Subject: Robot arm with gripper and camera for college workshops

We equip the workshops of the country's vocational colleges. We are preparing a tender for a six-axis collaborative robot arm with a two-finger gripper and a camera. Students will work beside it at a bench, and will also steer it from a headset using the camera's picture. We expect to take 4,000 a year.

The arm must lift 5 kg held in the gripper, on top of the gripper's own weight. With the gripper pointing down at the bench, it must reach 850 mm from the base's axis. Each joint should turn at 180°/s, and the arm should return to a point within ±0.2 mm. The parts it handles are up to 75 mm wide. One technician carries it between benches, so arm, gripper and camera may weigh 22 kg at most.

It must stop when it touches someone, to ISO 10218-1 and ISO/TS 15066. If power fails while it is holding still, the fingertips may sink 80 mm at most. The workshops have dust and coolant splash, so we ask for IP54.

Our benches have four M8 threads on a 132 mm circle, and on the same circle two 8 mm dowels opposite each other, midway between threads and standing 6 mm proud. The tool face must follow ISO 9409-1-50-4-M6, so that colleges can fit other tools. Our control boxes supply 48 V DC at up to 12 A, about 200 W in usual work, with a two-wire serial bus in the same cable.

College technicians must be able to exchange a joint with ordinary hand tools, from a small stock of different spares. Bids are ranked on price. We aim at 15,000 euros for the arm with gripper and camera, without the control box.

**Design reasoning**

**What 5 kg at full stretch asks of each joint**

The hardest pose is the arm level with the gripper pointing outward, tilted so that the load hangs furthest out. The load is then 425 + 392 + √(95² + 218²) = 1,055 mm from the shoulder and gives 5 × 9.81 × 1.055 = 52 N m. Gripper and camera (1.15 kg) add about 11, and the arm's own estimated weight about 54.

| Axis | Weight torque, N m | Rated / peak, N m | Brake slips at, N m |
|---|---|---|---|
| Base | none, acceleration only | 87 / 150 | 215 |
| Shoulder | 117 | 87 / 150 | 215 |
| Elbow | 55 | 87 / 150 | 215 |
| Wrist 1 | 15 | 10 / 28 | 34 |
| Wrist 2 | 12.5 | 10 / 28 | 34 |
| Wrist 3 | under 1, load centred | 10 / 28 | 34 |

Shoulder, wrist 1 and wrist 2 therefore lift above their rated torque, which they can do only for a time. A thermistor in each winding guards that.

**Two joint sizes, used three times each**

| Choice | Taken | Alternative, and why it loses |
|---|---|---|
| Joints | three large and three small modules | Six large ones add 3 × (3.7 − 1.2) = 7.5 kg at the wrist. The shoulder then needs 177 N m, and the arm weighs 27 kg with gripper and camera. Six small ones peak at 28 N m, where the load alone asks 52. |
| Gear | strain wave, 101:1 | A planetary gear with 3 arcminutes of play moves the fingertips 0.9 mm. |
| Brake | sprung pin that catches a slipping ring | A friction disc has no free travel, but needs a larger coil, powered whenever the arm works. |
| Connection | screws reached from outside | From inside, the motor's barrel leaves 24.5 mm behind a large port's mouth, too little for a driver. |
| Contact sensing | motor current and encoders | Six torque sensors work against the price aim. |

Each module is a T, with its output at one end, a cap at the other and a port at the side. The upper tube runs 135.85 mm beside the base axis. The forearm steps back 121.35 mm, which leaves 41 mm between the tubes' skins, so the elbow folds to about 160°.

**Motor, gear and current**

At 180°/s the motor turns 30 × 101 = 3,030 rpm. A large motor gives 0.12 N m/A, so its back-EMF is 0.12 × 317 = 38 V, below the 48 V rail. With a gear efficiency of 75%, the shoulder takes 117 / (0.12 × 101 × 0.75) = 12.9 A. That is slightly over the 12 A its leads are sized for, so it too is a load for limited times. Lifting at full speed draws 117 × 3.14 / 0.75 = 490 W plus the motor's own losses, out of the rail's 576 W, so the controller must plan combined moves within the supply.

The gear comes with its crossed-roller bearing, which carries the arm's tilting moment. Its moment rating must be agreed with the supplier. An optical disc reads the motor. A hollow axle carries the output's angle back to a magnetic reader on the same board, and the wires run through it.

**A brake that slips before anything breaks**

When power goes, a spring lifts a pin into the path of a three-lobed ring on the motor shaft. The large ring is held between dry linings by 200 N: 0.35 × 200 × (36 + 25) / 2,000 = 2.1 N m, or 215 at the joint. The joint turns 1.0° before the pin catches, or up to 120 / 101 = 1.2° if the pin starts under a lobe. By then a loaded arm is falling, and slips a brake that is 10% weak by up to 117 × 1.2 / (215 × 0.9 / 0.75 − 117) = 1.0° more at the shoulder. With two lobes travel and slip would be half as much again, and the fingertips would sink nearly 100 mm. The lobes are slender, so they spring and take up the ring's own energy.

**Connections a college can undo**

A flange with keyholes passes over screws already started in the next piece, twists against a guide pin and is tightened with a thin open-ended spanner. An M4 at 4 N m pulls about 5 kN. Ten on a 100 mm circle hold 10 × 5,000 × 0.15 × 0.05 = 375 N m by friction. The brake at its upper limit, driven back through the gear, asks 215 × 1.1 / 0.75 = 315. Eight M3 hold 63 against 50. This needs bare, degreased faces, so paint and anodising are kept off them. Back toward the keyholes friction alone would leave 375 / 315 = 1.2, too little for screws tightened by hand, because a flange that slips that far drops the arm. So each screw's washer sinks 0.4 mm into a seat at the end of its slot, and blocks the way back until the screw is loosened by a turn. With only half the friction, the edges of a large flange's seats take (315 − 188) / 0.05 = 2,540 N, or 2,540 / (10 × 3.2 × 0.4) = 200 MPa, and the alloy yields at 240.

A PTFE ring and a rubber ring close the spanner gap at each output, and a rubber band closes it at each tube end. Lip seals, gaskets, sealed screws and a cable gland do the rest of the sealing.

**Materials and processes at 4,000 arms**

Each piece made for the modules is needed at least 12,000 times a year, which pays for dies. The price aim settles this: a housing milled from solid loses to a die casting.

| Pieces | Material | Process |
|---|---|---|
| Housings | aluminium A380 | die-cast with 1° draft, machined on the seats |
| Caps | PP | injection moulded |
| Base | aluminium A356 | gravity die-cast, machined, polished |
| Elbow piece | aluminium A356 | gravity die-cast round a sand core, because its hollow widens behind both mouths |
| Tubes | aluminium 6063-T6 | sawn, bored, anodised |
| Collars, output flanges, tool flange | aluminium 6061-T6 | turned, milled, anodised |
| Hollow axles, encoder hubs | aluminium 6061-T6 | turned |
| Motor shafts, brake pins | 42CrMo4 | turned, hardened, ground |
| Brake rings | 42CrMo4 | blanked, hardened |
| Brake washers; seal carriers | C45; DC01 | stamped; drawn |
| Carrier plates | aluminium 5052 | stamped |
| Flat rings and bands | NBR | compression moulded |
| Cover rings | PTFE | turned |
| Camera bracket | aluminium 5052 | laser-cut, bent |

The tubes are bonded to their collars. A grooved pin at each end sets the joint axes parallel and backs up the glue. At 315 N m the upper tube's bored end, 86 over 81 mm, bears 315,000 / 13,300 = 24 MPa away from the pin hole, and about 71 at the hole's edge; the alloy yields at 170.

Gears, motors, bearings, seals, solenoids, gripper and camera are bought.

**Wires through turning joints**

Power and bus run from board to board through the axles and side ports. A 16 A fuse in the base and a 5 A fuse at the elbow protect the power wires. A grommet and a tie hold each crossing, so no twist reaches a plug. A full turn twists a 126 mm wrist set by 2,860°/m. That is far beyond what torsion cables are rated for, so the loose wires' life must be tested before release. The camera's lead is strapped outside.

**Assembly and exchange**

Each module is built and its brake tried on its own. The arm then goes together from the base upward: twist in, tighten, close the gap, plug in, fit caps. To exchange a joint, a technician opens the caps, frees and unplugs the wire sets, undoes the two neighbouring connections and recalibrates.

**Check against the brief**

The arm can't be released before its brake, contact and wire-life tests are done.

| Target | Verdict |
|---|---|
| 5 kg in the gripper | Met for the joints, 117 of 150 N m at the shoulder; time at full stretch and the gripper's hold to be tested |
| 850 mm, gripper down | Met, about 915 mm at bench height |
| 180°/s | Geared for it, to be tested under full load, but missed in use while the controller holds the outer end to 250 mm/s for the students' safety. That allows 180°/s only with the fingertips within 250 / 3.14 = 80 mm of a joint's axis, which in practice leaves wrist 3, and there the camera, reaching 140 mm out, allows only 250 / 140 = 1.8 rad/s, or 102°/s. Wrist 2 gets 250 / 218 = 1.15 rad/s, or 66°/s, and the shoulder of the stretched arm about 14°/s |
| ±0.2 mm | To be tested |
| Parts of 75 mm | Met, 85 mm stroke |
| 22 kg | Met, 19.6 kg estimated |
| Sink of 80 mm | Met by estimate, about 65 mm at full stretch: 1.2° at shoulder, elbow and wrist 1 gives 40 mm, and brake slip the rest; to be tested. Whether the pin still rises between three lobes at full speed must be tested too |
| Stop on contact | To be tested to ISO/TS 15066; the safety circuits' performance level under ISO 10218-1 must be worked out |
| IP54 | To be tested, gripper and camera included, which must be ordered to that rating |
| Bench and tool face | Pattern met: four 8.5 mm holes and two dowel holes 8 mm deep on 132 mm, four M6 and a 6 mm dowel hole on 50 mm; the fit and position of all three dowel holes must still be toleranced |
| Steering by headset | Camera and its USB lead are there; field of view to be worked out, delay to be tested |
| 48 V, 12 A, two-wire bus | Bus met; 12 A met only with moves planned within it |
| 200 W in usual work | To be tested |
| Exchange with hand tools | Met in layout; time to be tested |
| Few spares | Met for the joints, two module sizes; the elbow's grommet and the wire sets differ |
| 15,000 euros | Not costed, which must be done before the bid; repeated modules, die castings and sensing without torque sensors serve it |

Weak spots that stay open:
- The camera lead's slack does not allow a full turn of every axis, so the controller must keep them within it.
- Near the ends of ±360°, the shoulder's wire loop bends tighter than is usual for such wire, so it must be lengthened or the range cut.
- In some folded poses the last wrist cap can meet the forearm, so the controller must keep out of them.
- The gravest: a brake that catches at full speed slips, and its stopping distance must be measured. The controller therefore always limits how fast the arm's outer end moves, because nothing tells it when a student is within reach; this slows the work and costs the joints their 180°/s, so the buyer must be asked whether that will do or a scanner may watch for students. The limit starts at 250 mm/s, the reduced speed of ISO 10218-1, and that distance and the contact tests decide whether it must fall or may rise.

design.py (build123d, millimetres) builds the pieces and their assembly, and ends with product, the parts list, where each made piece names the folder of its shop programs. Its other words: bodies: what moves as one, the first standing still; joins: how the copies of a body hold; joints: a tree, each at 0 in the pose drawn; stops: copies that meet at the end of a range; loops: pins that close a linkage; couples: gears, screws, belts and cables; followers: pushed along until they touch; springs: their two ends; cables: drawn only; order: each copy with the way it comes from, and how far; show: about six seconds of the product at work; stands: false if it is held, hung or bolted down; mounted: what a wall, door or bench holds; yearly: how many are made in a year; spec: the ratings, loads, sizes and flows of such a product; drives: what moves each axis; tools: tool points with their payload; harnesses: wires and cables with their ends, holds and runs, cut to length; tolerances: datums, sizes and fits that matter, by piece. Part 1 of 3:

FILE: design.py
"""Six-axis collaborative arm, 5 kg payload and 850 mm reach, with a two-finger gripper and a camera."""

import math
from functools import cache

from build123d import *


# ---------------------------------------------------------------- skeleton
SHOULDER_HEIGHT = 162.5
UPPER_ARM = 425
FOREARM = 392.25
ELBOW_DROP = 52  # from the elbow's seam to the forearm's axis; axis 5 then lies 109.15 beside axis 1
TOOL_REACH = 82.3  # from axis 5 to the tool face
BASE_YAW = 200  # the way the supply cable leaves
POSE = {"base": -85, "shoulder": -51, "elbow": -82, "wrist 1": -3, "wrist 2": -25, "wrist 3": 0}
TRAVEL, SPEED, RATIO, PAYLOAD = 360, 180, 101, 5

# ---------------------------------------------------------------- shop sizes
PITCH = {2: 0.4, 3: 0.5, 4: 0.7, 5: 0.8, 6: 1}
CLEAR = {2: 2.4, 3: 3.4, 4: 4.5, 5: 5.5, 6: 6.6}
HEAD = {2: 3.8, 3: 5.5, 4: 7, 5: 8.5, 6: 10}  # ISO 4762
KEY = {2: 1.5, 3: 2.5, 4: 3, 5: 4, 6: 5}
LEAD, EDGE = 0.5, 0.3  # lead-in chamfer, broken edge
PLAY, BOND, SLIDE = 0.04, 0.08, 0.2  # on the diameter: pilots, bonded seats, loose rings
SNUG, KEY_PLAY = 0.016, 0.2  # on the pilots of wave generator and axle; across the flats of the brake's washers, which slide under their spring
LINK_PLAY, RELIEF, LAND_H = 0.08, 0.2, 0.6  # a twist-in flange bears on its face, so its rim stands off; its screws sit on a raised land
LINK_SINK, SINK_PLAY = 0.4, 0.4  # a tightened link screw's washer lies sunk in the land, and keeps the flange from turning back to its keyholes
BEARING_GRIP, BEARING_BOND = 0.01, 0.02  # the middle of k6 on the shaft and of G7 in the housing
STOCK = 0.5  # machining stock on die castings
DRAFT = 1
SLOPE = math.tan(math.radians(DRAFT))

# ---------------------------------------------------------------- both joint modules, inside
NOTCHES = (0, 240)  # ways past plate and board for the wire set and for the motor's leads
POSTS = (60, 180, 300)  # standoffs for plate, board and cap, counted from the side port
DOWELS, DOWEL_D, DOWEL_L, DOWEL_DEPTH, DOWEL_PLAY, DOWEL_SLOT = (90, 210), 3, 32, 6.5, 0.05, 0.6  # they locate the board and its encoder readers
PIN_ANGLE, LEAD_ANGLE, READER_ANGLE, PAD_ARC = 120, NOTCHES[1], 180, (270, 340)
PIN_STEM, PIN_PLAY, PIN_HEAD_H = 4, 0.06, 2.2
PIN_LIFT, PIN_CLEAR = 0.4, 0.7  # released, the head stands off the housing and off the brake ring
SPRING_FITTED = 7  # the pin's spring, with the brake released
LOBES, LOBE_W, LOBE_SHOULDER = 3, 3, 30
LINING_T, LINING_FRICTION, SHIM_T = 0.5, 0.35, 0.5
NOSE_D, NOSE_PITCH, NOSE_L, PLUNGER_D, NUT_AF, NUT_H = 6, 0.75, 5.5, 2, 10, 3
HUB_H, HUB_SCREW_Z, DISC_T, MAGNET_T, AIR_GAP = 6, 2.7, 1, 1.5, 0.5
READER_W, READER_H, READER_GAP = (4, 5), 0.9, (2.6, 0.5)  # the optical chip over the motor's disc, the magnetic one over the output's ring
POLE_PAIRS, TRACK_PITCH = 32, 3.6  # the ring's master track, and the step from it in to the nonius track
PLATE_T, BOARD_LIFT, BOARD_T = 2, 3, 1.6
TAB_W, TAB_DROP, TAB_BEND = 6, 4.7, 2  # the plate's tabs that the wires are tied to; a head keeps the tie on, and in a large module the slack off the brake ring
NOTCH_W, LEAD_SLOT = 13, 8
GROMMET_FLAT, GROMMET_LIP, GROMMET_HEAD, FOREARM_BUNDLE = 0.5, 0.8, 3, 2.5
CARRIER_T, CARRIER_BENDS = 0.8, (2, 1.6)  # the motor seal's drawn carrier: inner radii at its flange and at its floor
STANDOFF_AF, LOW_STANDOFF, STUD, LONG_STUD = 5, 18, 6, 10
CAP_LAP, CAP_SKIRT, BEAD_H, BEAD_OUT, WELL_D = 1, 1.2, 5, 1.5, 7.6  # the cap's skirt laps the housing, which takes a knock from the side
SEAL_WASHER, PORT_PAD, SCREW_SPOT = (7, 0.5), 4.5, 6
RIB_W, DOWEL_RIB_W, SPOT_D, PRELOAD_H, CAM_SCREWS = 7, 5.5, 9, 1, 4
GASKET_W, GASKET_FREE, GASKET_T, THERMAL_PAD = 3, 3, 2, 3.5  # closed-cell foam, squeezed by a third
STRETCH, BAND_SQUEEZE = 1, 0.11  # rubber rings are made smaller across than their seats, and the bands of fixed seams wider
LIP_ROOT, LIP_TIP, LIP_ROOM, LIP_PRESS = 0.8, 0.6, 0.8, 0.5  # the flat ring's lip; its body stands clear of the cover ring


class Flange:
    """Sizes of a twist-in connection: hexagon screws in keyholes, which an open-ended spanner 4 thick reaches through a gap round the flange's waist."""

    def __init__(self, **sizes):
        self.__dict__.update(sizes)
        s = self
        s.land = s.rim_t + LAND_H
        s.flange_t = s.pilot_h + s.land
        s.link_grip = s.link_screw - s.washer_t - s.flange_t + LINK_SINK


class Module(Flange):
    """Sizes of a joint module. Z is its axis, with the output toward -Z and the cap toward +Z; the side port looks along +X."""

    def __init__(self, **sizes):
        super().__init__(**sizes)
        s = self
        s.r, s.port_r = s.d / 2, s.port_d / 2
        s.face_z, s.back_z, s.land_z = -s.out - s.pilot_h, -s.out + s.rim_t, -s.out + s.land
        s.end_z = s.land_z + s.spanner_gap
        s.cover_z = s.back_z + s.cover_w
        s.ring_z, s.brim_z = s.gear_z + s.spline_h, s.gear_z + s.gear_h
        s.seat_z = s.brim_z + CARRIER_T
        s.cam_z, s.collar_z = s.ring_z + 1, s.brim_z - CARRIER_BENDS[0]
        s.stack_z = s.seat_z + 0.5 + s.winding
        s.wall_z = s.stack_z + s.stack + s.winding + 1
        s.shaft_d, s.bearing_d, s.bearing_w = s.bearing_size
        s.floor_z = s.gear_z - s.bearing_w - PRELOAD_H
        s.pocket_z = s.floor_z - EDGE - s.front_seal[1]
        s.foot_z = s.pocket_z + 0.5
        s.nut_z = s.face_z - s.axle_boss
        s.tip_z = s.nut_z - s.axle_nut[1] - s.axle_pitch
        s.boss_z = s.wall_z + s.bearing_w + s.wall / 2
        s.clip_z = s.boss_z + 0.6
        s.star_z = s.clip_z + s.clip_t + s.thrust_t + LINING_T
        s.spring_z = s.star_z + s.star_t + LINING_T + s.thrust_t
        s.top_clip_z = s.spring_z + s.spring_h + SHIM_T
        s.slip = round(LINING_FRICTION * s.spring_force * (s.lining_d + s.shaft_d) / 2000, 2)  # N m, on both linings together
        s.hub_z = s.top_clip_z + s.clip_t + 0.3
        s.disc_z = s.hub_z + HUB_H
        s.board_z = s.disc_z + DISC_T + READER_GAP[0] + READER_H
        s.magnet_z = s.board_z - READER_H - READER_GAP[1] - MAGNET_T
        s.plate_z = s.board_z - BOARD_LIFT - PLATE_T
        s.post_z = s.plate_z - LOW_STANDOFF
        s.well_z = s.board_z + BOARD_T + s.top_standoff + s.cap_wall
        s.stroke = s.star_t + 1
        s.nose_z = s.plate_z + PLATE_T - NOSE_L
        s.guide_z = s.star_z - PIN_CLEAR - PIN_HEAD_H - PIN_LIFT
        s.pin_bore, s.pin_spot = s.pin_guide + SPRING_FITTED, s.pin_head + 1
        s.cam_seat_z = s.gear_z + 1 + s.cam_m
        s.out_seat_z = s.ring_z + s.out_grip - s.out_screw
        s.mouth = Pos(s.port, 0, 0) * Rot(0, 90, 0)  # the side port's seam, Z outward
        s.seam = Pos(0, 0, -s.out)  # the output's seam


# Toward its keyholes a flange holds by friction, on bare and degreased faces; if that gives way, the sunk washers stop it. At a friction of 0.15, ten M4 of 5 kN each hold 375 N m and eight M3 of 1.7 kN
# hold 63; a brake at its upper limit, driven back through the gear, asks 316 and 50.
M4_LINK = dict(m=4, link_af=7, link_head=2.8, washer_d=8, washer_t=0.8, keyhole=8.6, spanner_gap=5.2, link_torque=4)
M3_LINK = dict(m=3, link_af=5.5, link_head=2, washer_d=6, washer_t=0.5, keyhole=6.8, spanner_gap=4.7, link_torque=1)
LARGE = Module(
    name="Large", d=118, port_d=115, out=69.35, port=66.5, shoulder_z=-57.8, blend=(4, 38),
    rim_z=43.3, rim_slope=17, cap_top=73, cap_edge=11, cap_taper=3, cap_wall=2.4, cap_rib=20,
    flange_d=116.5, rim_t=2, cover_w=3.5, port_screw=(108, 8),
    # the connection between modules: ten M4 in twist-in slots
    **M4_LINK, links=10, link_circle=100, link_screw=12, twist=8, pilot_d=111, pilot_h=2, waist_d=88.4, neck_d=114, guide_d=3, guide_l=8,
    # hat-type strain wave gear of size 25 with its crossed roller bearing
    size=25, gear_d=110, gear_z=-59, gear_h=34, brim=3.3, spline_d=85, spline_h=10, cup_d=62.6, race_d=92,
    bolts=12, out_bolts=16, bolt_phase=15, fixed_circle=102, out_circle=77, fixed_screw=32, out_screw=25, out_grip=7.5, grease_r=26,
    cam_m=3, cam_circle=33.5, cam_screw=12, cam_bore=27,
    # lip seals on the output flange, on the shaft's collar and on its front end; the last two as (outside, width)
    seal_d=90, seal_w=8, collar_d=40, motor_seal=(47, 4), front_seal=(32, 4),
    # housing, motor and shaft
    wall=4, bulkhead=6.2, port_depth=37, post_r=49, pin_r=44, stator_d=76, stator_bore=46, stack=24, winding=4.5, rotor_bore=28,
    bearing="6805", bearing_size=(25, 37, 7), race_split=28.8, shaft_bore=21, flats=24,
    # the axle, its nut as (across flats, height) and the bush in its mouth as (bore, length, flange)
    axle_d=20, axle_bore=14, axle_m=18, axle_pitch=1, axle_boss=5, axle_nut=(22, 3), bush=(12, 7, 20), grommet_d=13, bundle=4,
    # brake, encoders and board
    clip_t=1.2, groove_d=23.9, shim_d=35, thrust_t=1.5, lining_d=36, star_t=2, lobe_root=9, lobe_fillet=8,
    pin_d=5, pin_head=10, pin_guide=17, pin_rib=4, pin_boss=10, solenoid=(13, 18), solenoid_force=(0.9, 2),  # N, warm: at the start of its stroke, and holding
    pin_spring=dict(wire=0.35, outer=4.5, active_coils=9, free_length=12),  # 0.48 N engaged, 1.2 N released
    spring_d=34, spring_t=0.6, spring_h=2, spring_force=200,
    hub_d=38, disc_d=50, magnet_d=34.5, pole_w=1.5, reader="iC-MU150", top_standoff=18, board_d=106, notch_r=46, tab_head=(9, 9),
    rated=87, peak=150, torque_constant=0.12, motor_amps=12, cover_finish="#2b2b2b plastic",
    grams=dict(flexspline=115, spline=185, generator=150, outer=415, inner=475, stator=540, rotor=185, solenoid=16))
SMALL = Module(
    name="Small", d=75, port_d=74, out=47.65, port=47, shoulder_z=-37.7, blend=(3.5, 26),
    rim_z=26.8, rim_slope=20, cap_top=57, cap_edge=9, cap_taper=1.6, cap_wall=2, cap_rib=14,
    flange_d=74.6, rim_t=1.5, cover_w=3, port_screw=(180, 4.2),
    # the connection between modules: eight M3 in twist-in slots
    **M3_LINK, links=8, link_circle=63, link_screw=10, twist=10, pilot_d=71.6, pilot_h=1.5, waist_d=53.4, neck_d=72, guide_d=2, guide_l=6,
    # hat-type strain wave gear of size 14 with its crossed roller bearing
    size=14, gear_d=70, gear_z=-38.3, gear_h=23.5, brim=2.4, spline_d=50, spline_h=6, cup_d=35.8, race_d=57,
    bolts=8, out_bolts=8, bolt_phase=0, fixed_circle=64, out_circle=44, fixed_screw=25, out_screw=16, out_grip=4.5, grease_r=16,
    cam_m=2, cam_circle=21, cam_screw=8, cam_bore=16.5,
    # lip seals on the output flange, on the shaft's collar and on its front end; the last two as (outside, width)
    seal_d=55, seal_w=5, collar_d=25, motor_seal=(32, 4), front_seal=(21, 3),
    # housing, motor and shaft
    wall=3, bulkhead=6, port_depth=32, post_r=29, pin_r=27.5, stator_d=48, stator_bore=28, stack=13, winding=3, rotor_bore=17,
    bearing="6802", bearing_size=(15, 24, 5), race_split=17.9, shaft_bore=12, flats=14,
    # the axle, its nut as (across flats, height) and the bush in its mouth as (bore, length, flange)
    axle_d=11, axle_bore=7, axle_m=10, axle_pitch=0.75, axle_boss=3, axle_nut=(13, 2.5), bush=(6, 6, 11), grommet_d=8, bundle=2.3,
    # brake, encoders and board
    clip_t=1, groove_d=14.3, shim_d=21, thrust_t=1, lining_d=24, star_t=1.5, lobe_root=6, lobe_fillet=5,
    pin_d=4, pin_head=8, pin_guide=13, pin_rib=7, pin_boss=None, solenoid=(10, 14), solenoid_force=(0.44, 0.9),  # N, warm: at the start of its stroke, and holding
    pin_spring=dict(wire=0.25, outer=3.6, active_coils=10, free_length=11.5),  # 0.21 N engaged, 0.48 N released
    spring_d=20, spring_t=0.3, spring_h=1.5, spring_force=50,
    hub_d=27, disc_d=38, magnet_d=29, pole_w=1.28, reader="iC-MU", top_standoff=10, board_d=66, notch_r=28, tab_head=(8, 1.6),
    rated=10, peak=28, torque_constant=0.08, motor_amps=2.4, cover_finish="#c9c9c9 plastic",
    grams=dict(flexspline=40, spline=40, generator=30, outer=140, inner=150, stator=125, rotor=37, solenoid=8))
# the forearm's root carries the elbow's whole torque: eight M4 through a thick flange
FOREARM_ROOT = Flange(name="Forearm", **M4_LINK, links=8, link_circle=67, link_screw=16, twist=11, pilot_d=78, pilot_h=4, rim_t=1.5, waist_d=55.4, guide_d=2, guide_l=10)

# ---------------------------------------------------------------- base: 149 across, four M8 on 132, two dowels of 8
BASE_D, BASE_FOOT, BASE_CONE, BASE_TOP_D = 149, 12, 80, LARGE.port_d
BASE_H = SHOULDER_HEIGHT - LARGE.out
BASE_CIRCLE, BASE_HOLE, BASE_DOWEL, BASE_DOWEL_DEPTH, BASE_POCKET, BASE_SEAT = 132, 8.5, 8, 8, 16.8, 14  # the pockets take ISO 7089 washers
BASE_WALL, BASE_DECK, BASE_ROOM_D, BASE_WAY = 4.5, 8, 116, 42
COVER_D, COVER_RECESS, COVER_T, COVER_SINK, COVER_CIRCLE, COVER_GRIP = 120, 120.6, 1.5, 4.5, 108, 6
BASE_LOBE = 15  # round each bolt
TAP_RUN_OUT = 2 * PITCH[LARGE.m]  # under the deck
GLAND_Z, GLAND_SEAT, GLAND_D, GLAND_PITCH, GLAND_SPOT, SUPPLY_D = 28, 67, 16, 1.5, 24, 8
FILTER_SIZE, FILTER_Y, FILTER_DROP, EARTH, LUG_T = (60, 32), 22, 35, (-8, -32), 0.8
FILTER_HOLES = ((-25, -11), (25, -11), (-25, 11), (25, 11))

# ---------------------------------------------------------------- tubes, their collars, and the elbow piece
TUBE_WALL, TUBE_STOCK, SPIGOT, SPIGOT_WALL = 2.5, 0.5, 20, 3
ELBOW_MOUTH, ELBOW_D, ELBOW_WALL, ELBOW_PRINT = 68, 82, 4, 20
ELBOW_SCREW, TUBE_SCREW_Z, TUBE_SCREW_SINK = (-8, 5), 15, 0.5
TUBE_PIN_D, TUBE_PIN_L = 5, 8  # one at each collar sets the axes parallel, and backs up the glue


class Collar:
    """A tube's end piece: a twist-in flange, a groove for the screw heads under a rubber band, and a flare down to the tube."""

    def __init__(self, joint, d, tube_d, band, flare, web, pin_angle=0):
        self.joint, self.d, self.tube_d, self.band, self.flare, self.web = joint, d, tube_d, band, flare, web
        self.length = joint.rim_t + band + flare
        self.pin = Rot(0, 0, pin_angle) * Pos(tube_d / 2, 0, self.length + SPIGOT / 2) * Rot(0, 90, 0)  # on the tube's skin, Z outward


UPPER_COLLAR = Collar(LARGE, d=115, tube_d=86, band=9, flare=16, web=9)
ELBOW_COLLAR = Collar(FOREARM_ROOT, d=ELBOW_D, tube_d=75, band=7, flare=9, web=7)
WRIST_COLLAR = Collar(SMALL, d=75, tube_d=75, band=6.2, flare=2, web=3.5, pin_angle=180)
BAND_T = 1.5
UPPER_TUBE = UPPER_ARM - 2 * (LARGE.port + UPPER_COLLAR.length)
FOREARM_TUBE = FOREARM - ELBOW_MOUTH - SMALL.port - ELBOW_COLLAR.length - WRIST_COLLAR.length
TIE_W, TIE_T, TIE_HEAD, HOLDER, LEAD_D, LEAD_LIFT = 4.8, 1.2, (5, 7, 8), (12, 14, 20), 5, 7.5  # ties and holders of the end effector's outside lead
UPPER_TIES, FOREARM_TIES = (85, 248), (36, 222)  # from the mouth that the tube starts at
UPPER_LEAD_SIDE, FOREARM_LEAD_SIDE = 70, 75

# ---------------------------------------------------------------- tool flange: ISO 9409-1-50-4-M6
TOOL_H = TOOL_REACH - SMALL.out
TOOL_CIRCLE, TOOL_M, TOOL_THREAD, TOOL_MOUTH, TOOL_PIN = 50, 6, 8.5, 6.8, 6
TOOL_SPIGOT, TOOL_RECESS, TOOL_STEP = 63, 31.5, 6.5
TOOL_ROOM, TOOL_LEDGE, TOOL_WELL, TOOL_FLOOR = 55, 21.5, 38, 25
TOOL_BOARD_D, TOOL_BOARD_CIRCLE, TOOL_BOARD_SCREWS, TOOL_BOARD_THREAD = 53, 45, (90, 180, 270), 6.5
TOOL_TIE_X, TOOL_TIE_HOLES, TOOL_TIE_D = -12, 6.5, 3  # two holes in the board for the wire set's tie
SOCKET_Z, SOCKET_FLAT, SOCKET_FLAT_W, SOCKET_BEVEL, SOCKET_D, SOCKET_PITCH, SOCKET_BACK = 13, 35, 12, 3, 8, 1, 6
SOCKET_SEAL_D, SOCKET_SEAL_T, SOCKET_COLLAR = 10, 1, 9

# ---------------------------------------------------------------- gripper and camera; Z leaves the tool face, the fingers open along Y
COUPLING_D, COUPLING_H, COUPLING_SEAT = 75, 14, 5.5
PALM_SCREWS, PALM_SEAT, PALM_NECK = (58, 20), 22, 34
PALM_Z, PALM_W, PALM_T = 88, 84, 58
KNUCKLE, LINK, KNUCKLE_ELBOW = (30.6, 62), (12.7, 68.5), (62, 58)  # two pivots on the gripper's body, and the knuckle's elbow, as (y, z)
FINGER_SWING = (37, 43)  # from a pivot to its finger, open
KNUCKLE_T, LINK_T, FINGER_T, PIVOT_D, SECTOR_T = 14, 35, 26, 5, 6
GRIP_STROKE, GRIP_CLOSE, PAD, PAD_LIFT = 85, 46, (22, 2, 34), 7
GRIP_Z = LINK[1] + FINGER_SWING[1] + PAD_LIFT + PAD[2] / 2  # the middle of the open pads
BRACKET_T, BRACKET_W, BRACKET_BEND, BRACKET_Z, BRACKET_TOP, BRACKET_OUT, BRACKET_CORNER = 4, 60, 4, 35, 66, 73, 6
BRACKET_HOLES = ((-20, 42), (20, 42))
SHELF_TILT, SHELF_L, CAMERA_ALONG, LENS_HOLE = 35, 57, 30, 35  # the camera looks in at the fingertips from behind the shelf
SHELF = Pos(BRACKET_OUT, 0, BRACKET_TOP - BRACKET_T) * Rot(0, -SHELF_TILT, 0)  # its underside, from the second bend
CAMERA, LENS, CAMERA_HOLES, C_MOUNT = (50, 54, 34), (42, 28), 47, 25.4  # holes and C mount (1"-32)


# ================================================================ sketches and cutters that many pieces share
def polar(r, angle, z=0):
    return Vector(r * math.cos(math.radians(angle)), r * math.sin(math.radians(angle)), z)


def half_section(*points):
    """The section of a round piece, from (radius, z) corners; a third number chamfers that corner."""
    corners = []
    for before, here, after in zip(points[-1:] + points[:-1], points, points[1:] + points[:1]):
        at = Vector(*here[:2])
        corners += [at + (Vector(*other[:2]) - at).normalized() * here[2] for other in (before, after)] if len(here) > 2 else [at]
    return Face(Wire.make_polygon([(c.X, 0, c.Y) for c in corners]))


def turned(*points):
    with BuildPart() as piece:
        revolve(half_section(*points), Axis.Z)
    return piece.part


def ring(bore, d, z, height):
    return turned((bore / 2, z), (d / 2, z), (d / 2, z + height), (bore / 2, z + height))


def drill_depth(m, thread):
    return thread + 1.6 * PITCH[m]


def thread_for(m, grip):
    return grip + 1.6 * PITCH[m]


def tapped(m, thread):
    """A tapped hole from z = 0 down, with its core hole and drill point."""
    core, deep = (m - PITCH[m]) / 2, drill_depth(m, thread)
    return turned((0, 0), (m / 2, 0), (m / 2, -thread), (core, -thread), (core, -deep), (0, -deep - 0.6 * core))


def reamed(d, depth):
    """A blind reamed hole from z = 0 down, with its pilot hole."""
    r = d / 2
    return turned((0, 0), (r + EDGE, 0), (r, -EDGE), (r, -depth), (r - 0.1, -depth), (r - 0.1, -depth - 1), (0, -depth - 1 - 0.6 * (r - 0.1)))


def tongue(r, width, reach, z):
    """A round-ended strip from radius r outward along X."""
    half = width / 2
    return Face(Wire([Edge.make_three_point_arc((r, half, z), (r - half, 0, z), (r, -half, z)),
                      *Wire.make_polygon([(r, -half, z), (reach, -half, z), (reach, half, z), (r, half, z)], close=False).edges()]))


def rib(r, width, reach, tip_z, root_z):
    """A boss at radius r that is tied to the wall outside it, and thickens toward its root."""
    with BuildPart() as piece:
        loft([tongue(r, width, reach, tip_z), tongue(r, width + 2 * SLOPE * abs(root_z - tip_z), reach, root_z)], ruled=True)
    return piece.part


def double_d(d, flats):
    with BuildSketch() as hole:
        Circle(d / 2)
        Rectangle(flats, 2 * d, mode=Mode.INTERSECT)
    return hole.sketch


def side_seat(angle, r, z):
    """The spot face of a screw in a round wall, Z outward."""
    return Rot(0, 0, angle) * Pos(r, 0, z) * Rot(0, 90, 0)


def spot_faced(d, depth):
    return turned((0, 5), (SCREW_SPOT / 2, 5), (SCREW_SPOT / 2, 0), (d / 2, 0), (d / 2, -depth), (0, -depth))


def link_angles(s):
    return [(k + 0.5) * 360 / s.links for k in range(s.links)]


def guide_depth(s):
    return s.guide_l - s.flange_t + 1


@cache
def socket_cuts(s):
    """What is machined into a mouth that takes a twist-in flange: pilot recess, threads and the guide pin's hole."""
    with BuildPart() as cuts:
        revolve(half_section((0, 0), (s.pilot_d / 2 + EDGE, 0), (s.pilot_d / 2, -EDGE), (s.pilot_d / 2, -s.pilot_h), (0, -s.pilot_h)), Axis.Z)
        with Locations(*[polar(s.link_circle / 2, a, -s.pilot_h) for a in link_angles(s)]):
            add(tapped(s.m, thread_for(s.m, s.link_grip)))
        with Locations((s.link_circle / 2, 0, -s.pilot_h)):
            add(reamed(s.guide_d, guide_depth(s)))
    return cuts.part


def twist_slots(s, z):
    """Keyholes for the preset screws, and the guide groove that lets the flange in one way only."""
    r = s.link_circle / 2
    arc = lambda a: Edge.make_three_point_arc(*[polar(r, a + k * s.twist / 2) for k in range(3)])
    with BuildSketch(Plane.XY.offset(z)) as slots:
        for a in link_angles(s):
            SlotArc(arc(a), CLEAR[s.m])
            with Locations(polar(r, a + s.twist)):
                Circle(s.keyhole / 2)
        SlotArc(arc(0), s.guide_d + 0.3)
    return slots.sketch


# ================================================================ housings and caps
def sloped(z, slope, x=0):
    """A plane through the axis at z that rises toward the side port."""
    a = math.radians(slope)
    return Plane((x, 0, z + x * math.tan(a)), x_dir=(math.cos(a), 0, math.sin(a)), z_dir=(-math.sin(a), 0, math.cos(a)))


def oval(r, z, slope, x=0):
    """The slanted cut through an upright cylinder."""
    return Face(Wire([Edge.make_ellipse(r / math.cos(math.radians(slope)), r, sloped(z, slope, x))]))


def blend_section(s, angle):
    """A section of the blend between barrel and port: tight in the two crotches, wide on the flanks."""
    sin, cos = math.sin(math.radians(angle)), math.cos(math.radians(angle))
    ball = s.blend[0] + (s.blend[1] - s.blend[0]) * sin ** 2
    barrel, port = s.r - 0.1, s.port_r - 0.1
    y, z = (port + ball) * sin, (port + ball) * cos
    centre = Vector(math.sqrt((barrel + ball) ** 2 - y ** 2), y, z)
    to_barrel, to_port = Vector(-centre.X, -y, 0).normalized(), Vector(0, -y, -z).normalized()
    between = (to_barrel + to_port).normalized()
    a, b, root = centre + to_barrel * ball, centre + to_port * ball, centre + between * (ball / between.dot(to_port) + 1.5)
    return Face(Wire([Edge.make_three_point_arc(a, centre + between * ball, b), Edge.make_line(b, root), Edge.make_line(root, a)]))


@cache
def housing_skin(s):
    """The T of barrel and side port, with stock on its port and output ends."""
    with BuildPart() as skin:
        add(ring(0, s.d, -s.d, 2 * s.d), rotation=(0, 0, 180))
        with Locations(s.mouth):
            add(ring(0, s.port_d, -s.port, s.port + STOCK))
        flank = loft([blend_section(s, a) for a in range(0, 181, 5)])
        mirror(flank, Plane.XZ)
        split(bisect_by=sloped(s.rim_z, s.rim_slope), keep=Keep.BOTTOM)
        split(bisect_by=Plane.XY.offset(s.shoulder_z - STOCK), keep=Keep.TOP)
        neck = s.neck_d / 2 + STOCK
        revolve(half_section((0, s.shoulder_z - STOCK), (neck + 0.2, s.shoulder_z - STOCK), (neck, s.end_z - STOCK), (0, s.end_z - STOCK)), Axis.Z)
    return skin.part


def cap_form(s, inset, drop):
    """The cap's dome: it leans in from the slanted seam, rounds over and ends in a low crown."""
    foot, r, edge = s.rim_z - CAP_LAP, s.r - s.cap_taper - s.cap_edge, s.cap_edge - inset
    shift, spring_z = s.cap_taper * 0.7, s.cap_top - 1.2 - s.cap_edge
    on_edge = lambda a: Vector(r + edge * math.cos(math.radians(a)), 0, spring_z + edge * math.sin(math.radians(a)))
    start, end, top = on_edge(5), on_edge(86), Vector(0, 0, s.cap_top - inset)
    crown = Face(Wire([Edge.make_three_point_arc(start, on_edge(45), end),
                       Edge.make_three_point_arc(end, (end.X / 2, 0, top.Z - (top.Z - end.Z) * 0.26), top),
                       Edge.make_line(top, (0, 0, start.Z)), Edge.make_line((0, 0, start.Z), start)]))
    with BuildPart() as form:
        loft([oval(s.r - inset, foot - drop, s.rim_slope), oval(start.X, start.Z, 0, shift)], ruled=True)
        revolve(crown.moved(Pos(shift, 0, 0)), Axis((shift, 0, 0), (0, 0, 1)))
    return form.part


@cache
def cap_outside(s):
    """Dome, bead round the seam, and the flat rib up the tall side."""
    foot = s.rim_z - CAP_LAP
    low = foot - s.r * math.tan(math.radians(s.rim_slope))
    pad = lambda x, w, z: Face(Wire.make_polygon([(-x, -w / 2, z), (8 - x, -w / 2, z), (8 - x, w / 2, z), (-x, w / 2, z)]))
    with BuildPart() as outside:
        add(cap_form(s, 0, -1))
        loft([oval(s.r + BEAD_OUT, foot, s.rim_slope), oval(s.r + BEAD_OUT - 0.15, foot + BEAD_H - 0.7, s.rim_slope),
              oval(s.r + BEAD_OUT - 0.8, foot + BEAD_H, s.rim_slope)], ruled=True)
        loft([pad(s.r + 0.2, s.cap_rib, low + BEAD_H - 0.5), pad(s.r + 0.4 - 1.3 * s.cap_taper, s.cap_rib - 3, s.well_z - 10)], ruled=True)
        with Locations(*[Rot(0, 0, a) for a in POSTS]):
            add(rib(s.post_r, WELL_D, s.r + 3, s.well_z, s.cap_top), mode=Mode.SUBTRACT)
    return outside.part


@cache
def cap_room(s):
    with BuildPart() as room:
        add(cap_form(s, s.cap_wall, 1))
        loft([oval(s.r + BEAD_OUT - CAP_SKIRT - SLOPE * z, s.rim_z + z, s.rim_slope) for z in (-2.5 * CAP_LAP, GASKET_T)], ruled=True)  # register and gasket's seat
        with Locations(*[Rot(0, 0, a) for a in POSTS]):
            add(rib(s.post_r, WELL_D + 1.7 * s.cap_wall, s.r + 3, s.well_z - s.cap_wall, s.cap_top), mode=Mode.SUBTRACT)
        with Locations(*[polar(s.post_r, a) for a in POSTS]):
            add(ring(0, CLEAR[3], s.well_z, -s.cap_wall))
    return room.part


def cap(s):
    with BuildPart() as piece:
        add(cap_outside(s))
        add(cap_room(s), mode=Mode.SUBTRACT)
    return piece.part


# ================================================================ elbow piece
ELBOW_PORT = Pos(ELBOW_MOUTH, 0, -ELBOW_DROP) * Rot(0, 90, 0)
ELBOW_SCREW_SEAT = side_seat(ELBOW_SCREW[0], LARGE.port_r, -ELBOW_SCREW[1])


def elbow_form(inset):
    """Round sections that fan through a right angle about the throat, and narrow from the large port to the forearm."""
    sections = []
    for angle in range(0, 91, 15):
        ease = (1 - math.cos(math.radians(2 * angle))) / 2
        place = Pos(ELBOW_MOUTH, 0, 0) * Rot(0, -angle, 0) * Pos(-ELBOW_MOUTH + (ELBOW_MOUTH - ELBOW_DROP) * ease, 0, 0)
        sections.append(Face(Wire.make_circle(LARGE.port_r + (ELBOW_D / 2 - LARGE.port_r) * ease - inset)).moved(place))
    with BuildPart() as form:
        loft(sections)
    return form.part


@cache
def elbow_core():
    """The elbow's room, narrowed at both mouths by the rings that take the screws; it runs on as core prints."""
    mouths = ((Location(), LARGE, LARGE.port_r), (ELBOW_PORT, FOREARM_ROOT, ELBOW_D / 2))
    with BuildPart() as core:
        add(elbow_form(ELBOW_WALL))
        for mouth, s, r in mouths:
            bore, deep = s.link_circle / 2 - 1.4 * s.m, s.pilot_h + s.link_grip + 1
            with Locations(mouth):
                add(turned((0, 1), (r + 5, 1), (r + 5, -deep - 0.6 * (r + 5 - bore)), (bore - 1, -deep + 0.6), (0, -deep + 0.6)), mode=Mode.SUBTRACT)
        for mouth, s, r in mouths:
            with Locations(mouth):
                add(ring(0, s.link_circle - 2.8 * s.m, ELBOW_PRINT, -ELBOW_PRINT - s.link_screw - s.pilot_h - 6))
    return core.part


def make_elbow_piece():
    with BuildPart() as piece:
        add(elbow_form(0))
        add(elbow_core(), mode=Mode.SUBTRACT)
        add(socket_cuts(LARGE), mode=Mode.SUBTRACT)
        with Locations(ELBOW_PORT):
            add(socket_cuts(FOREARM_ROOT), mode=Mode.SUBTRACT)
        with Locations(ELBOW_SCREW_SEAT):  # leak-test hole
            add(spot_faced(3 - PITCH[3], LARGE.port_r / 4), mode=Mode.SUBTRACT)
            add(ring(0, 3, 0, -thread_for(3, PORT_PAD)), mode=Mode.SUBTRACT)
    return piece.part


# ================================================================ inside of the housing
def room_radius(s, z):
    return s.r - s.wall + 0.8 - SLOPE * (s.r + 2 - z)


@cache
def gear_core(s):
    """The stepped room for gear, stator and rear bearing, drawn toward the output."""
    points, z = [(0, s.end_z - STOCK)], s.end_z - STOCK
    for r, top in ((s.gear_d / 2 - STOCK, s.seat_z - STOCK), (s.stator_d / 2 - STOCK, s.wall_z),
                   (s.bearing_d / 2 - STOCK, s.wall_z + s.bearing_w - STOCK), ((s.race_split + s.bearing_d) / 4, s.boss_z)):
        points += [(r, z), (r - SLOPE * (top - z), top, *([0.8] if top == s.wall_z else []))]
        z = top
    with BuildPart() as core:
        add(turned(*points, (0, z)))
        if s.pin_boss:  # hollows the brake pin's boss below its guide
            r, root, tip = s.pin_d / 2, s.seat_z - 2 * STOCK, s.guide_z - s.pin_bore - s.wall / 2
            with Locations(polar(s.pin_r, PIN_ANGLE)):
                add(turned((0, root), (r + 2 * SLOPE * (tip - root), root), (r, tip, 1), (0, tip)))
    return core.part


@cache
def cap_core(s):
    """The room round and behind the motor's barrel, with six ribs, drawn toward the cap."""
    floor, deck, top = s.seat_z + s.bulkhead, s.wall_z + s.wall, s.r + 4
    barrel, boss = s.stator_d / 2 + s.wall, s.bearing_d / 2 + s.wall
    with BuildPart() as core:
        revolve(half_section((0, s.boss_z), (boss - 0.3, s.boss_z, 0.8), (boss, deck, 0.8), (barrel - SLOPE * (deck - floor), deck, 1.5), (barrel, floor, 1),
                             (room_radius(s, floor), floor), (room_radius(s, top), top), (0, top)), Axis.Z)
        for angles, width, z in ((POSTS, RIB_W, s.post_z), (DOWELS, DOWEL_RIB_W, s.post_z), ((PIN_ANGLE,), s.pin_rib, s.guide_z)):
            with Locations(*[Rot(0, 0, a) for a in angles]):
                add(rib(barrel - 3, width, s.r + 2, z + STOCK, floor - 1), mode=Mode.SUBTRACT)
        if s.pin_boss:  # round the brake pin's guide, which is cored
            r, hole, tip, deep = s.pin_boss / 2, s.pin_d / 2 - STOCK, s.guide_z + STOCK, 3 * s.pin_d
            with Locations(polar(s.pin_r, PIN_ANGLE)):
                add(turned((0, tip - deep), (hole - 2 * SLOPE * deep, tip - deep), (hole, tip), (r, tip), (r + SLOPE * (tip - floor + 1), floor - 1), (0, floor - 1)),
                    mode=Mode.SUBTRACT)
    return core.part


@cache
def port_core(s):
    """The side port's room between its screw bosses; it opens into the room round the motor, and leaves the two nearest ribs tied to the wall."""
    floor, top, r, deep = s.seat_z + s.bulkhead, s.r + 2, s.port_r - s.wall + 0.5, s.port_depth
    with BuildPart() as core:
        with Locations(s.mouth):
            add(turned((0, STOCK), (r, STOCK), (r - SLOPE * deep, -deep), (0, -deep)))
            with Locations(*[Rot(0, 0, a) for a in (0, *link_angles(s))]):
                add(rib(s.link_circle / 2, s.m + 3, s.r + 2, STOCK - s.pilot_h, -deep - 1), mode=Mode.SUBTRACT)
            with Locations(Rot(0, 0, s.port_screw[0])):
                add(rib(s.port_r - PORT_PAD + RIB_W / 2, RIB_W, s.r + 4, STOCK - s.pilot_h, -deep - 1), mode=Mode.SUBTRACT)
        revolve(half_section((0, -top), (s.r - 0.5, -top), (s.r - 0.5, floor - 3), (room_radius(s, floor), floor), (room_radius(s, top), top), (0, top)),
                Axis.Z, mode=Mode.SUBTRACT)
    return core.part


@cache
def housing_casting(s):
    with BuildPart() as casting:
        add(housing_skin(s))
        for core in (gear_core, cap_core, port_core):
            add(core(s), mode=Mode.SUBTRACT)
    return casting.part


def fixed_thread(s):
    return s.bulkhead + 3.2 * PITCH[s.m]


def port_screw_seat(s):
    """Where a screw closes the port's leak-test hole."""
    angle, back = s.port_screw
    return s.mouth * side_seat(angle, s.port_r - EDGE, -back)


def housing(s):
    gear, stator, bearing, neck = s.gear_d / 2, (s.stator_d + BOND) / 2, (s.bearing_d + BEARING_BOND) / 2, s.neck_d / 2
    dowel_hole = turned((0, 0), (DOWEL_D / 2 + EDGE, 0), (DOWEL_D / 2, -EDGE), (DOWEL_D / 2, -DOWEL_DEPTH), (0, -DOWEL_DEPTH - 0.3 * DOWEL_D))
    with BuildPart() as piece:
        add(housing_casting(s))
        split(bisect_by=Plane.YZ.offset(s.port), keep=Keep.BOTTOM)
        # neck, gear bore, stator seat and bearing seat
        revolve(half_section((0, s.end_z - 1), (s.d, s.end_z - 1), (s.d, s.shoulder_z), (neck, s.shoulder_z), (neck, s.end_z), (gear, s.end_z, EDGE),
                             (gear, s.seat_z), (stator, s.seat_z, LEAD), (stator, s.stack_z + s.stack), (0, s.stack_z + s.stack)), Axis.Z, mode=Mode.SUBTRACT)
        revolve(half_section((0, s.wall_z), (bearing + EDGE, s.wall_z), (bearing, s.wall_z + EDGE), (bearing, s.wall_z + s.bearing_w),
                             (0, s.wall_z + s.bearing_w)), Axis.Z, mode=Mode.SUBTRACT)
        with Locations(Pos(0, 0, s.seat_z)), PolarLocations(s.fixed_circle / 2, s.bolts, s.bolt_phase):
            add(tapped(s.m, fixed_thread(s)), rotation=(180, 0, 0), mode=Mode.SUBTRACT)
        # seats of the standoffs and dowels, guide of the brake pin, and the way out for the motor's leads
        for angles, hole in ((POSTS, tapped(3, thread_for(3, STUD))), (DOWELS, dowel_hole)):
            with Locations(*[polar(s.post_r, a, s.post_z) for a in angles]):
                add(ring(0, SPOT_D, 0, 2), mode=Mode.SUBTRACT)
                add(hole, mode=Mode.SUBTRACT)
        with Locations(polar(s.pin_r, PIN_ANGLE, s.guide_z)):
            add(turned((0, 2), (s.pin_spot / 2, 2), (s.pin_spot / 2, 0), (s.pin_d / 2, 0, EDGE), (s.pin_d / 2, 1 - s.pin_bore), (s.pin_d / 2 - 0.1, 1 - s.pin_bore),
                       (s.pin_d / 2 - 0.1, -s.pin_bore), (0, -s.pin_bore)), mode=Mode.SUBTRACT)
        with BuildSketch(Plane.XY.offset(s.wall_z - 1)):
            with Locations(polar(s.stator_d / 2, LEAD_ANGLE)):
                SlotCenterToCenter(LEAD_SLOT / 2, LEAD_SLOT, rotation=LEAD_ANGLE)
        extrude(amount=s.wall + 2, mode=Mode.SUBTRACT)
        with Locations(s.mouth):
            add(socket_cuts(s), mode=Mode.SUBTRACT)
        with Locations(port_screw_seat(s)):
            add(spot_faced(3, PORT_PAD + 1), mode=Mode.SUBTRACT)
    return piece.part


def cap_gasket(s):
    stretch = 1 / math.cos(math.radians(s.rim_slope))
    with BuildPart() as piece:
        with BuildSketch():
            Ellipse(s.r * stretch, s.r)
            Ellipse((s.r - GASKET_W) * stretch, s.r - GASKET_W, mode=Mode.SUBTRACT)
        extrude(amount=GASKET_FREE)
    return piece.part


# ================================================================ made pieces of the drive train
def output_flange(s):
    hub, waist, land, pilot = s.seal_d / 2, s.waist_d / 2, s.neck_d / 2, (s.pilot_d - LINK_PLAY) / 2
    seat, pocket, collar = s.axle_m / 2, s.front_seal[0] / 2, s.ring_z - s.m
    with BuildPart() as piece:
        revolve(half_section((seat, s.nut_z), (pocket + 2.5, s.nut_z, LEAD), (pocket + 2.5, s.face_z), (pilot, s.face_z, EDGE), (pilot, RELIEF - s.out),
                             (s.flange_d / 2, RELIEF - s.out, EDGE), (s.flange_d / 2, s.back_z), (land, s.back_z), (land, s.land_z, RELIEF), (waist, s.land_z),
                             (waist, s.end_z), (hub, s.end_z), (hub, collar, LEAD), (s.spline_d / 2, collar, EDGE), (s.spline_d / 2, s.gear_z),
                             (s.bearing_d / 2, s.gear_z, EDGE), (s.bearing_d / 2, s.floor_z), (pocket, s.floor_z, EDGE), (pocket, s.pocket_z), (seat, s.pocket_z)), Axis.Z)
        extrude(twist_slots(s, s.face_z), amount=s.flange_t, dir=(0, 0, 1), mode=Mode.SUBTRACT)
        with Locations(*[polar(s.link_circle / 2, a, s.land_z - LINK_SINK) for a in link_angles(s)]):  # seats of the washers
            add(ring(0, s.washer_d + SINK_PLAY, 0, 2), mode=Mode.SUBTRACT)
        with PolarLocations(s.out_circle / 2, s.out_bolts):
            add(ring(0, CLEAR[s.m], s.face_z, s.gear_z - s.face_z), mode=Mode.SUBTRACT)
            add(ring(0, 2 * s.m, s.face_z, s.out_seat_z - s.face_z), mode=Mode.SUBTRACT)
        with Locations((-s.grease_r, 0)):  # grease port, opposite the guide groove; the gear is filled once, for life
            add(ring(0, 3, s.face_z, s.gear_z - s.face_z), mode=Mode.SUBTRACT)
    return piece.part


def hollow_axle(s):
    """It goes in from the cap's side with its magnet ring, and a nut draws its shoulder onto the output flange."""
    r, bore, seat, neck, top = s.axle_d / 2, s.axle_bore / 2, (s.axle_m - SNUG) / 2, (s.axle_m - BOND) / 2, s.magnet_z + MAGNET_T
    return turned((bore, s.tip_z, EDGE), (seat, s.tip_z, LEAD), (seat, s.pocket_z), (r, s.pocket_z), (r, s.magnet_z), (neck, s.magnet_z),
                  (neck, top, EDGE), (bore, top, LEAD))


def cam_thread(s):
    return thread_for(s.cam_m, s.cam_seat_z + s.cam_screw - s.cam_z)


def motor_shaft(s):
    """Lip seals run on its front end and on its collar; two flats drive the brake's washers and the encoder's hub."""
    seat, free, groove, bore = (s.shaft_d + BEARING_GRIP) / 2, (s.shaft_d - PLAY) / 2, s.groove_d / 2, s.shaft_bore / 2
    pilot, magnets, front = (s.cam_bore - SNUG) / 2, (s.rotor_bore - BOND) / 2, s.gear_z - s.bearing_w
    grooves = [p for z in (s.clip_z, s.top_clip_z - 0.1) for p in ((free, z), (groove, z), (groove, z + s.clip_t + 0.1), (free, z + s.clip_t + 0.1))]
    with BuildPart() as piece:
        revolve(half_section((bore, s.foot_z, EDGE), (free, s.foot_z, LEAD), (free, front - 0.5), (seat, front), (seat, s.gear_z), (pilot, s.gear_z, EDGE),
                             (pilot, s.cam_z), (s.collar_d / 2, s.cam_z, LEAD), (s.collar_d / 2, s.collar_z, EDGE), (magnets + 0.7, s.collar_z, 1),
                             (magnets + 0.7, s.stack_z), (magnets, s.stack_z), (magnets, s.wall_z, EDGE), (seat, s.wall_z), (seat, s.wall_z + s.bearing_w),
                             (free, s.wall_z + s.bearing_w + 0.5), *grooves, (free, s.disc_z, EDGE), (bore, s.disc_z, EDGE)), Axis.Z)
        with Locations((0, 0, s.clip_z + s.clip_t / 2)), PolarLocations(s.flats / 2, 2):
            Box(s.shaft_d, s.shaft_d, s.disc_z - s.clip_z, align=(Align.MIN, Align.CENTER, Align.MIN), mode=Mode.SUBTRACT)
        with Locations((0, 0, s.cam_z)), PolarLocations(s.cam_circle / 2, CAM_SCREWS):
            add(tapped(s.cam_m, cam_thread(s)), rotation=(180, 0, 0), mode=Mode.SUBTRACT)
    return piece.part


def carrier_depth(s):
    return sum(CARRIER_BENDS) + s.motor_seal[1] + EDGE


def carrier_form(s, rim, grow):
    """The room over the carrier's upper side, or, grown by the sheet, over its underside."""
    wall, brim, floor, top = s.motor_seal[0] / 2 + grow, CARRIER_T - grow, -carrier_depth(s) - grow, 10
    with BuildPart() as form:
        with BuildSketch(Plane.XZ) as side:
            Polygon((0, floor), (wall, floor), (wall, brim), (rim, brim), (rim, top), (0, top), align=None)
            fillet(side.vertices().sort_by_distance((wall, brim, 0))[0], CARRIER_BENDS[0] + brim)
            fillet(side.vertices().sort_by_distance((wall, floor, 0))[0], CARRIER_BENDS[1] + grow)
        revolve(axis=Axis.Z)
    return form.part


def seal_carrier(s):
    """It shuts the gear off from the motor: its flange is clamped, with sealant, above the flexspline's brim, and its cup holds the lip seal."""
    rim = (s.gear_d - SLIDE) / 2
    with BuildPart() as piece:
        add(carrier_form(s, rim, CARRIER_T))
        add(carrier_form(s, rim, 0), mode=Mode.SUBTRACT)
        Hole(s.collar_d / 2 + 0.75)
        with PolarLocations(s.fixed_circle / 2, s.bolts, s.bolt_phase):
            Hole(CLEAR[s.m] / 2)
    return piece.part


def brake_washer(s):
    """Keyed to the shaft's flats, so that the brake slips on its linings and nowhere else."""
    with BuildPart() as piece:
        with BuildSketch():
            Circle(s.lining_d / 2)
            add(double_d(s.shaft_d + SLIDE / 2, s.flats + KEY_PLAY), mode=Mode.SUBTRACT)
        extrude(amount=s.thrust_t)
    return piece.part


def brake_outline(s):
    """Corners of the brake ring as (x, y, radius): tapered lobes that pass over the released pin's head."""
    tip, step, hub, shoulder = s.pin_r - PIN_STEM / 2 - 0.5, 360 / LOBES, s.lining_d / 2, math.radians(LOBE_SHOULDER)
    root = (hub - s.lobe_root / 2 * math.sin(shoulder)) / math.cos(shoulder)
    lobe = ((Vector(root, -s.lobe_root / 2), s.lobe_fillet), (Vector(tip, -LOBE_W / 2), 1), (Vector(tip, LOBE_W / 2), 1), (Vector(root, s.lobe_root / 2), s.lobe_fillet),
            (polar(hub / math.cos(math.pi / LOBES - shoulder), step / 2), hub))
    return [(*tuple(p.rotate(Axis.Z, k * step))[:2], r) for k in range(LOBES) for p, r in lobe]


def brake_ring(s):
    """The lobes are leaf springs that take up the ring's own energy when the pin catches it. At full speed a large ring has 0.4 J: its lobe gives 0.6 at 1150 MPa,
    and the blow of 1.6 kN bends the pin with 580 MPa; both yield at 1400."""
    corners = brake_outline(s)
    with BuildPart() as piece:
        with BuildSketch() as star:
            Polygon(*[c[:2] for c in corners], align=None)
            for x, y, r in corners:
                fillet(star.vertices().sort_by_distance((x, y, 0))[0], r)
            Circle((s.shaft_d + SLIDE) / 2, mode=Mode.SUBTRACT)
        extrude(amount=s.star_t)
    return piece.part


def brake_pin(s):
    """As drawn the solenoid holds it down, with its head under the brake ring."""
    r, head, stem, foot, top = (s.pin_d - PIN_PLAY) / 2, s.pin_head / 2, PIN_STEM / 2, s.guide_z - s.pin_guide, s.nose_z - s.stroke
    under, over = s.guide_z + PIN_LIFT, s.star_z - PIN_CLEAR
    return turned((0, foot), (r, foot, EDGE), (r, under, EDGE), (head, under), (head, over, EDGE), (stem, over, LEAD), (stem, top, EDGE), (0, top))


def pin_spring(s):
    outer, wire = s.pin_spring["outer"], s.pin_spring["wire"]
    return ring(outer - 2 * wire, outer, 0, SPRING_FITTED)


def encoder_hub(s):
    bore, r, pilot = s.shaft_d / 2, s.hub_d / 2, (s.shaft_d + 5 - BOND) / 2
    with BuildPart() as piece:
        revolve(half_section((bore, 0, EDGE), (r, 0, EDGE), (r, HUB_H), (pilot, HUB_H), (pilot, HUB_H + DISC_T, EDGE), (bore - 1, HUB_H + DISC_T),
                             (bore - 1, HUB_H), (bore, HUB_H)), Axis.Z)
        with BuildSketch(Plane.YZ):
            with Locations((0, HUB_SCREW_Z)):
                Circle(1.5)
        extrude(amount=-r, mode=Mode.SUBTRACT)
    return piece.part


def reader_radii(s):
    """Where the readers of the motor's disc and of the output's magnet ring stand; the second lies midway between the ring's two tracks."""
    return s.disc_d / 2 - 2, round(POLE_PAIRS * s.pole_w / math.pi - TRACK_PITCH / 2, 2)


def deck_outline(s, notch_r):
    """Plate and board alike: a disc with notches for the wire set and the motor's leads."""
    with BuildSketch() as deck:
        Circle(s.board_d / 2)
        with Locations(*[Rot(0, 0, a) * Pos(notch_r + 10, 0) for a in NOTCHES]):
            RectangleRounded(20, NOTCH_W, 1.5, mode=Mode.SUBTRACT)
        with Locations(*[polar(s.post_r, a) for a in POSTS]):
            Circle(1.6, mode=Mode.SUBTRACT)
    return deck.sketch


def plate_outline(s, tab_end):
    with BuildSketch() as plate:
        add(deck_outline(s, s.notch_r - 5))
        with Locations(*[Rot(0, 0, a) * Pos((s.notch_r - 6 + tab_end) / 2, 0) for a in NOTCHES]):
            Rectangle(tab_end - s.notch_r + 6, TAB_W)
        Circle(s.disc_d / 2 + 1, mode=Mode.SUBTRACT)
        with Locations(*[polar(s.post_r, a) for a in DOWELS]):
            Circle(CLEAR[DOWEL_D] / 2, mode=Mode.SUBTRACT)
    return plate.sketch


def carrier_plate(s):
    outer = TAB_BEND + PLATE_T
    with BuildPart() as piece:
        extrude(plate_outline(s, s.notch_r - outer), amount=PLATE_T)
        for angle in NOTCHES:  # the tabs, bent down
            with BuildSketch(Plane.XZ.rotated((0, 0, angle))):
                with Locations((s.notch_r - outer, -TAB_BEND)):
                    Circle(outer)
                    Circle(TAB_BEND, mode=Mode.SUBTRACT)
                    Rectangle(outer, outer, align=Align.MIN, mode=Mode.INTERSECT)
                with Locations((s.notch_r, -TAB_BEND)):
                    Rectangle(PLATE_T, TAB_DROP - TAB_BEND, align=Align.MAX)
            extrude(amount=TAB_W / 2, both=True)
            with Locations(Rot(0, 0, angle) * Pos(s.notch_r, 0, -TAB_DROP)):
                Box(PLATE_T, *s.tab_head, align=(Align.MAX, Align.CENTER, Align.MAX))
        with Locations(polar(s.pin_r, PIN_ANGLE)):
            Hole((NOSE_D + SLIDE) / 2)
    return piece.part

def drive_board(s):
    """A hole and a slot take the two dowels; the flats of the middle hole keep the wire set's grommet from turning."""
    hole, slot = (polar(s.post_r, a) for a in DOWELS)
    with BuildPart() as piece:
        with BuildSketch():
            add(deck_outline(s, s.notch_r))
            add(double_d(s.grommet_d, s.grommet_d - 2 * GROMMET_FLAT), mode=Mode.SUBTRACT)
            with Locations(hole):
                Circle((DOWEL_D + DOWEL_PLAY) / 2, mode=Mode.SUBTRACT)
            with Locations(slot):
                SlotCenterToCenter(DOWEL_SLOT, DOWEL_D + DOWEL_PLAY, rotation=sum(DOWELS) / 2 - 90, mode=Mode.SUBTRACT)
        extrude(amount=BOARD_T)
        extrude(tongue(s.pin_r, s.solenoid[0] + 2, s.r, 0).rotate(Axis.Z, PIN_ANGLE), amount=BOARD_T, dir=(0, 0, 1), mode=Mode.SUBTRACT)
    return piece.part


def cover_ring(s):
    """The flat ring's lip holds it on the turning flange; without that ring it slides back onto the neck and bares the whole spanner gap."""
    return ring(s.neck_d + SLIDE, s.d - SLIDE, s.back_z, s.cover_z - s.back_z)


def flat_ring(s):
    """Only its lip, drawn free, bears on the cover ring: with about 30 N, for a drag under 0.2 N m."""
    bore, face, tip = (s.neck_d - STRETCH) / 2, s.cover_z + LIP_ROOM, s.cover_z - LIP_PRESS
    return turned((bore, s.shoulder_z), (s.r, s.shoulder_z), (s.r, face), (bore + LIP_ROOT, face), (s.r, tip + LIP_TIP), (s.r - LIP_TIP, tip), (bore, face - LIP_TIP))


# ================================================================ tubes
TUBE_SCREW_SEAT = side_seat(0, WRIST_COLLAR.tube_d / 2 - TUBE_SCREW_SINK, TUBE_SCREW_Z)


def collar(c):
    s, r, tube = c.joint, c.d / 2, c.tube_d / 2
    waist, pilot, spigot = s.waist_d / 2, (s.pilot_d - LINK_PLAY) / 2, tube - TUBE_WALL - BOND / 2
    gap, band, end = s.land + s.spanner_gap, s.rim_t + c.band, c.length + SPIGOT
    flare = [(r, band + 2), (tube, c.length - 1)] if r > tube else []
    with BuildPart() as piece:
        revolve(half_section((waist - 4, -s.pilot_h, LEAD), (pilot, -s.pilot_h, EDGE), (pilot, RELIEF), (r, RELIEF, EDGE), (r, s.rim_t),
                             (r - BAND_T, s.rim_t), (r - BAND_T, s.land), (waist, s.land), (waist, gap), (r - BAND_T, gap),
                             (r - BAND_T, band), (r, band), *flare, (tube, c.length), (spigot, c.length), (spigot, end, LEAD),
                             (tube - TUBE_WALL - SPIGOT_WALL, end, LEAD), (tube - TUBE_WALL - SPIGOT_WALL, gap + c.web), (waist - 4, gap + c.web)), Axis.Z)
        extrude(twist_slots(s, -s.pilot_h), amount=s.flange_t, dir=(0, 0, 1), mode=Mode.SUBTRACT)
        with Locations(*[polar(s.link_circle / 2, a, s.land - LINK_SINK) for a in link_angles(s)]):  # seats of the washers
            add(ring(0, s.washer_d + SINK_PLAY, 0, 2), mode=Mode.SUBTRACT)
        with Locations(c.pin):
            Hole(TUBE_PIN_D / 2, TUBE_PIN_L)
    return piece.part


def band(c):
    width = round(c.band / (1 - BAND_SQUEEZE), 1)
    return ring(c.d - 2 * BAND_T - STRETCH, c.d + 0.4, c.joint.rim_t + (c.band - width) / 2, width)


def tube(d, length):
    """An extruded tube, bored at both ends for the collars' spigots; the holes of their pins lie in one line."""
    r, seat, raw, deep = d / 2, d / 2 - TUBE_WALL, d / 2 - TUBE_WALL - TUBE_STOCK, SPIGOT + 1
    with BuildPart() as piece:
        revolve(half_section((seat, 0, LEAD), (r, 0), (r, length), (seat, length, LEAD), (seat, length - deep), (raw, length - deep - TUBE_STOCK),
                             (raw, deep + TUBE_STOCK), (seat, deep)), Axis.Z)
        with Locations(*[side_seat(0, r, z) for z in (SPIGOT / 2, length - SPIGOT / 2)]):
            Hole(TUBE_PIN_D / 2, TUBE_PIN_L)
    return piece.part


# ================================================================ base and tool flange
DECK_Z = BASE_H - LARGE.pilot_h - BASE_DECK
GLAND = Pos(GLAND_SEAT, 0, GLAND_Z) * Rot(0, 90, 0)
FILTER = Pos(0, FILTER_Y, DECK_Z - FILTER_DROP) * Rot(180, 0, 0)
SOCKET = Pos(SOCKET_FLAT, 0, -SOCKET_Z) * Rot(0, 90, 0)


def base_room():
    """The hollow of the base, with a lobe behind each bolt pocket."""
    r, top = BASE_ROOM_D / 2, BASE_TOP_D / 2 - BASE_WALL
    with BuildPart() as room:
        revolve(half_section((0, -2), (r, -2), (r - 2, BASE_CONE - 22), (top, BASE_CONE), (top - 0.1, DECK_Z), (BASE_WAY / 2 + 0.4, DECK_Z, 1.5),
                             (BASE_WAY / 2, BASE_H + 2), (0, BASE_H + 2)), Axis.Z)
        with PolarLocations(0, 4, 45):
            add(turned((0, -3), (BASE_LOBE, -3), (BASE_LOBE + 1.6, DECK_Z + 1), (0, DECK_Z + 1)).moved(Pos(BASE_CIRCLE / 2, 0)), mode=Mode.SUBTRACT)
    return room.part


def make_base():
    with BuildPart() as piece:
        revolve(half_section((0, COVER_SINK), (COVER_RECESS / 2, COVER_SINK), (COVER_RECESS / 2, 0, LEAD), (BASE_D / 2, 0, LEAD), (BASE_D / 2, BASE_FOOT),
                             (BASE_TOP_D / 2, BASE_CONE), (BASE_TOP_D / 2, BASE_H, EDGE), (0, BASE_H)), Axis.Z)
        add(base_room(), mode=Mode.SUBTRACT)
        add(ring(COVER_RECESS - 2 * GASKET_W, COVER_RECESS, COVER_SINK, GASKET_T), mode=Mode.SUBTRACT)  # gasket's groove; the cover seats on the lobes
        for angle in range(45, 360, 90):  # bolt pockets
            extrude(tongue(BASE_CIRCLE / 2, BASE_POCKET, BASE_D, BASE_SEAT).rotate(Axis.Z, angle), amount=BASE_H, dir=(0, 0, 1), mode=Mode.SUBTRACT)
        with PolarLocations(BASE_CIRCLE / 2, 4, 45):
            add(ring(0, BASE_HOLE, 0, BASE_SEAT), mode=Mode.SUBTRACT)
        with PolarLocations(BASE_CIRCLE / 2, 2, 90):
            add(reamed(BASE_DOWEL, BASE_DOWEL_DEPTH), rotation=(180, 0, 0), mode=Mode.SUBTRACT)
        with Locations((0, 0, COVER_SINK)), PolarLocations(COVER_CIRCLE / 2, 4, 45):
            add(tapped(3, thread_for(3, COVER_GRIP)), rotation=(180, 0, 0), mode=Mode.SUBTRACT)
        with Locations((0, 0, BASE_H)):
            add(socket_cuts(LARGE), mode=Mode.SUBTRACT)
        with Locations(*[polar(LARGE.link_circle / 2, a, DECK_Z) for a in link_angles(LARGE)]):  # the link screws' threads run through the deck
            add(ring(0, LARGE.m, -TAP_RUN_OUT, TAP_RUN_OUT + BASE_DECK), mode=Mode.SUBTRACT)
        with Locations(*[(x, FILTER_Y + y, DECK_Z) for x, y in FILTER_HOLES]):
            add(ring(0, 3, 0, BASE_DECK), mode=Mode.SUBTRACT)
        with Locations((*EARTH, DECK_Z)):
            add(ring(0, 4, 0, BASE_DECK), mode=Mode.SUBTRACT)
        with Locations(GLAND):
            add(turned((0, 10), (GLAND_SPOT / 2, 10), (GLAND_SPOT / 2, 0), (GLAND_D / 2, 0), (GLAND_D / 2, -14), (0, -14)), mode=Mode.SUBTRACT)
    return piece.part


def make_base_cover():
    with BuildPart() as piece:
        with BuildSketch():
            Circle(COVER_D / 2)
            with PolarLocations(COVER_CIRCLE / 2, 4, 45):
                Circle(CLEAR[3] / 2, mode=Mode.SUBTRACT)
        extrude(amount=COVER_T)
    return piece.part


def make_base_gasket():
    return ring(COVER_RECESS - 2 * GASKET_W, COVER_RECESS, 0, GASKET_FREE)
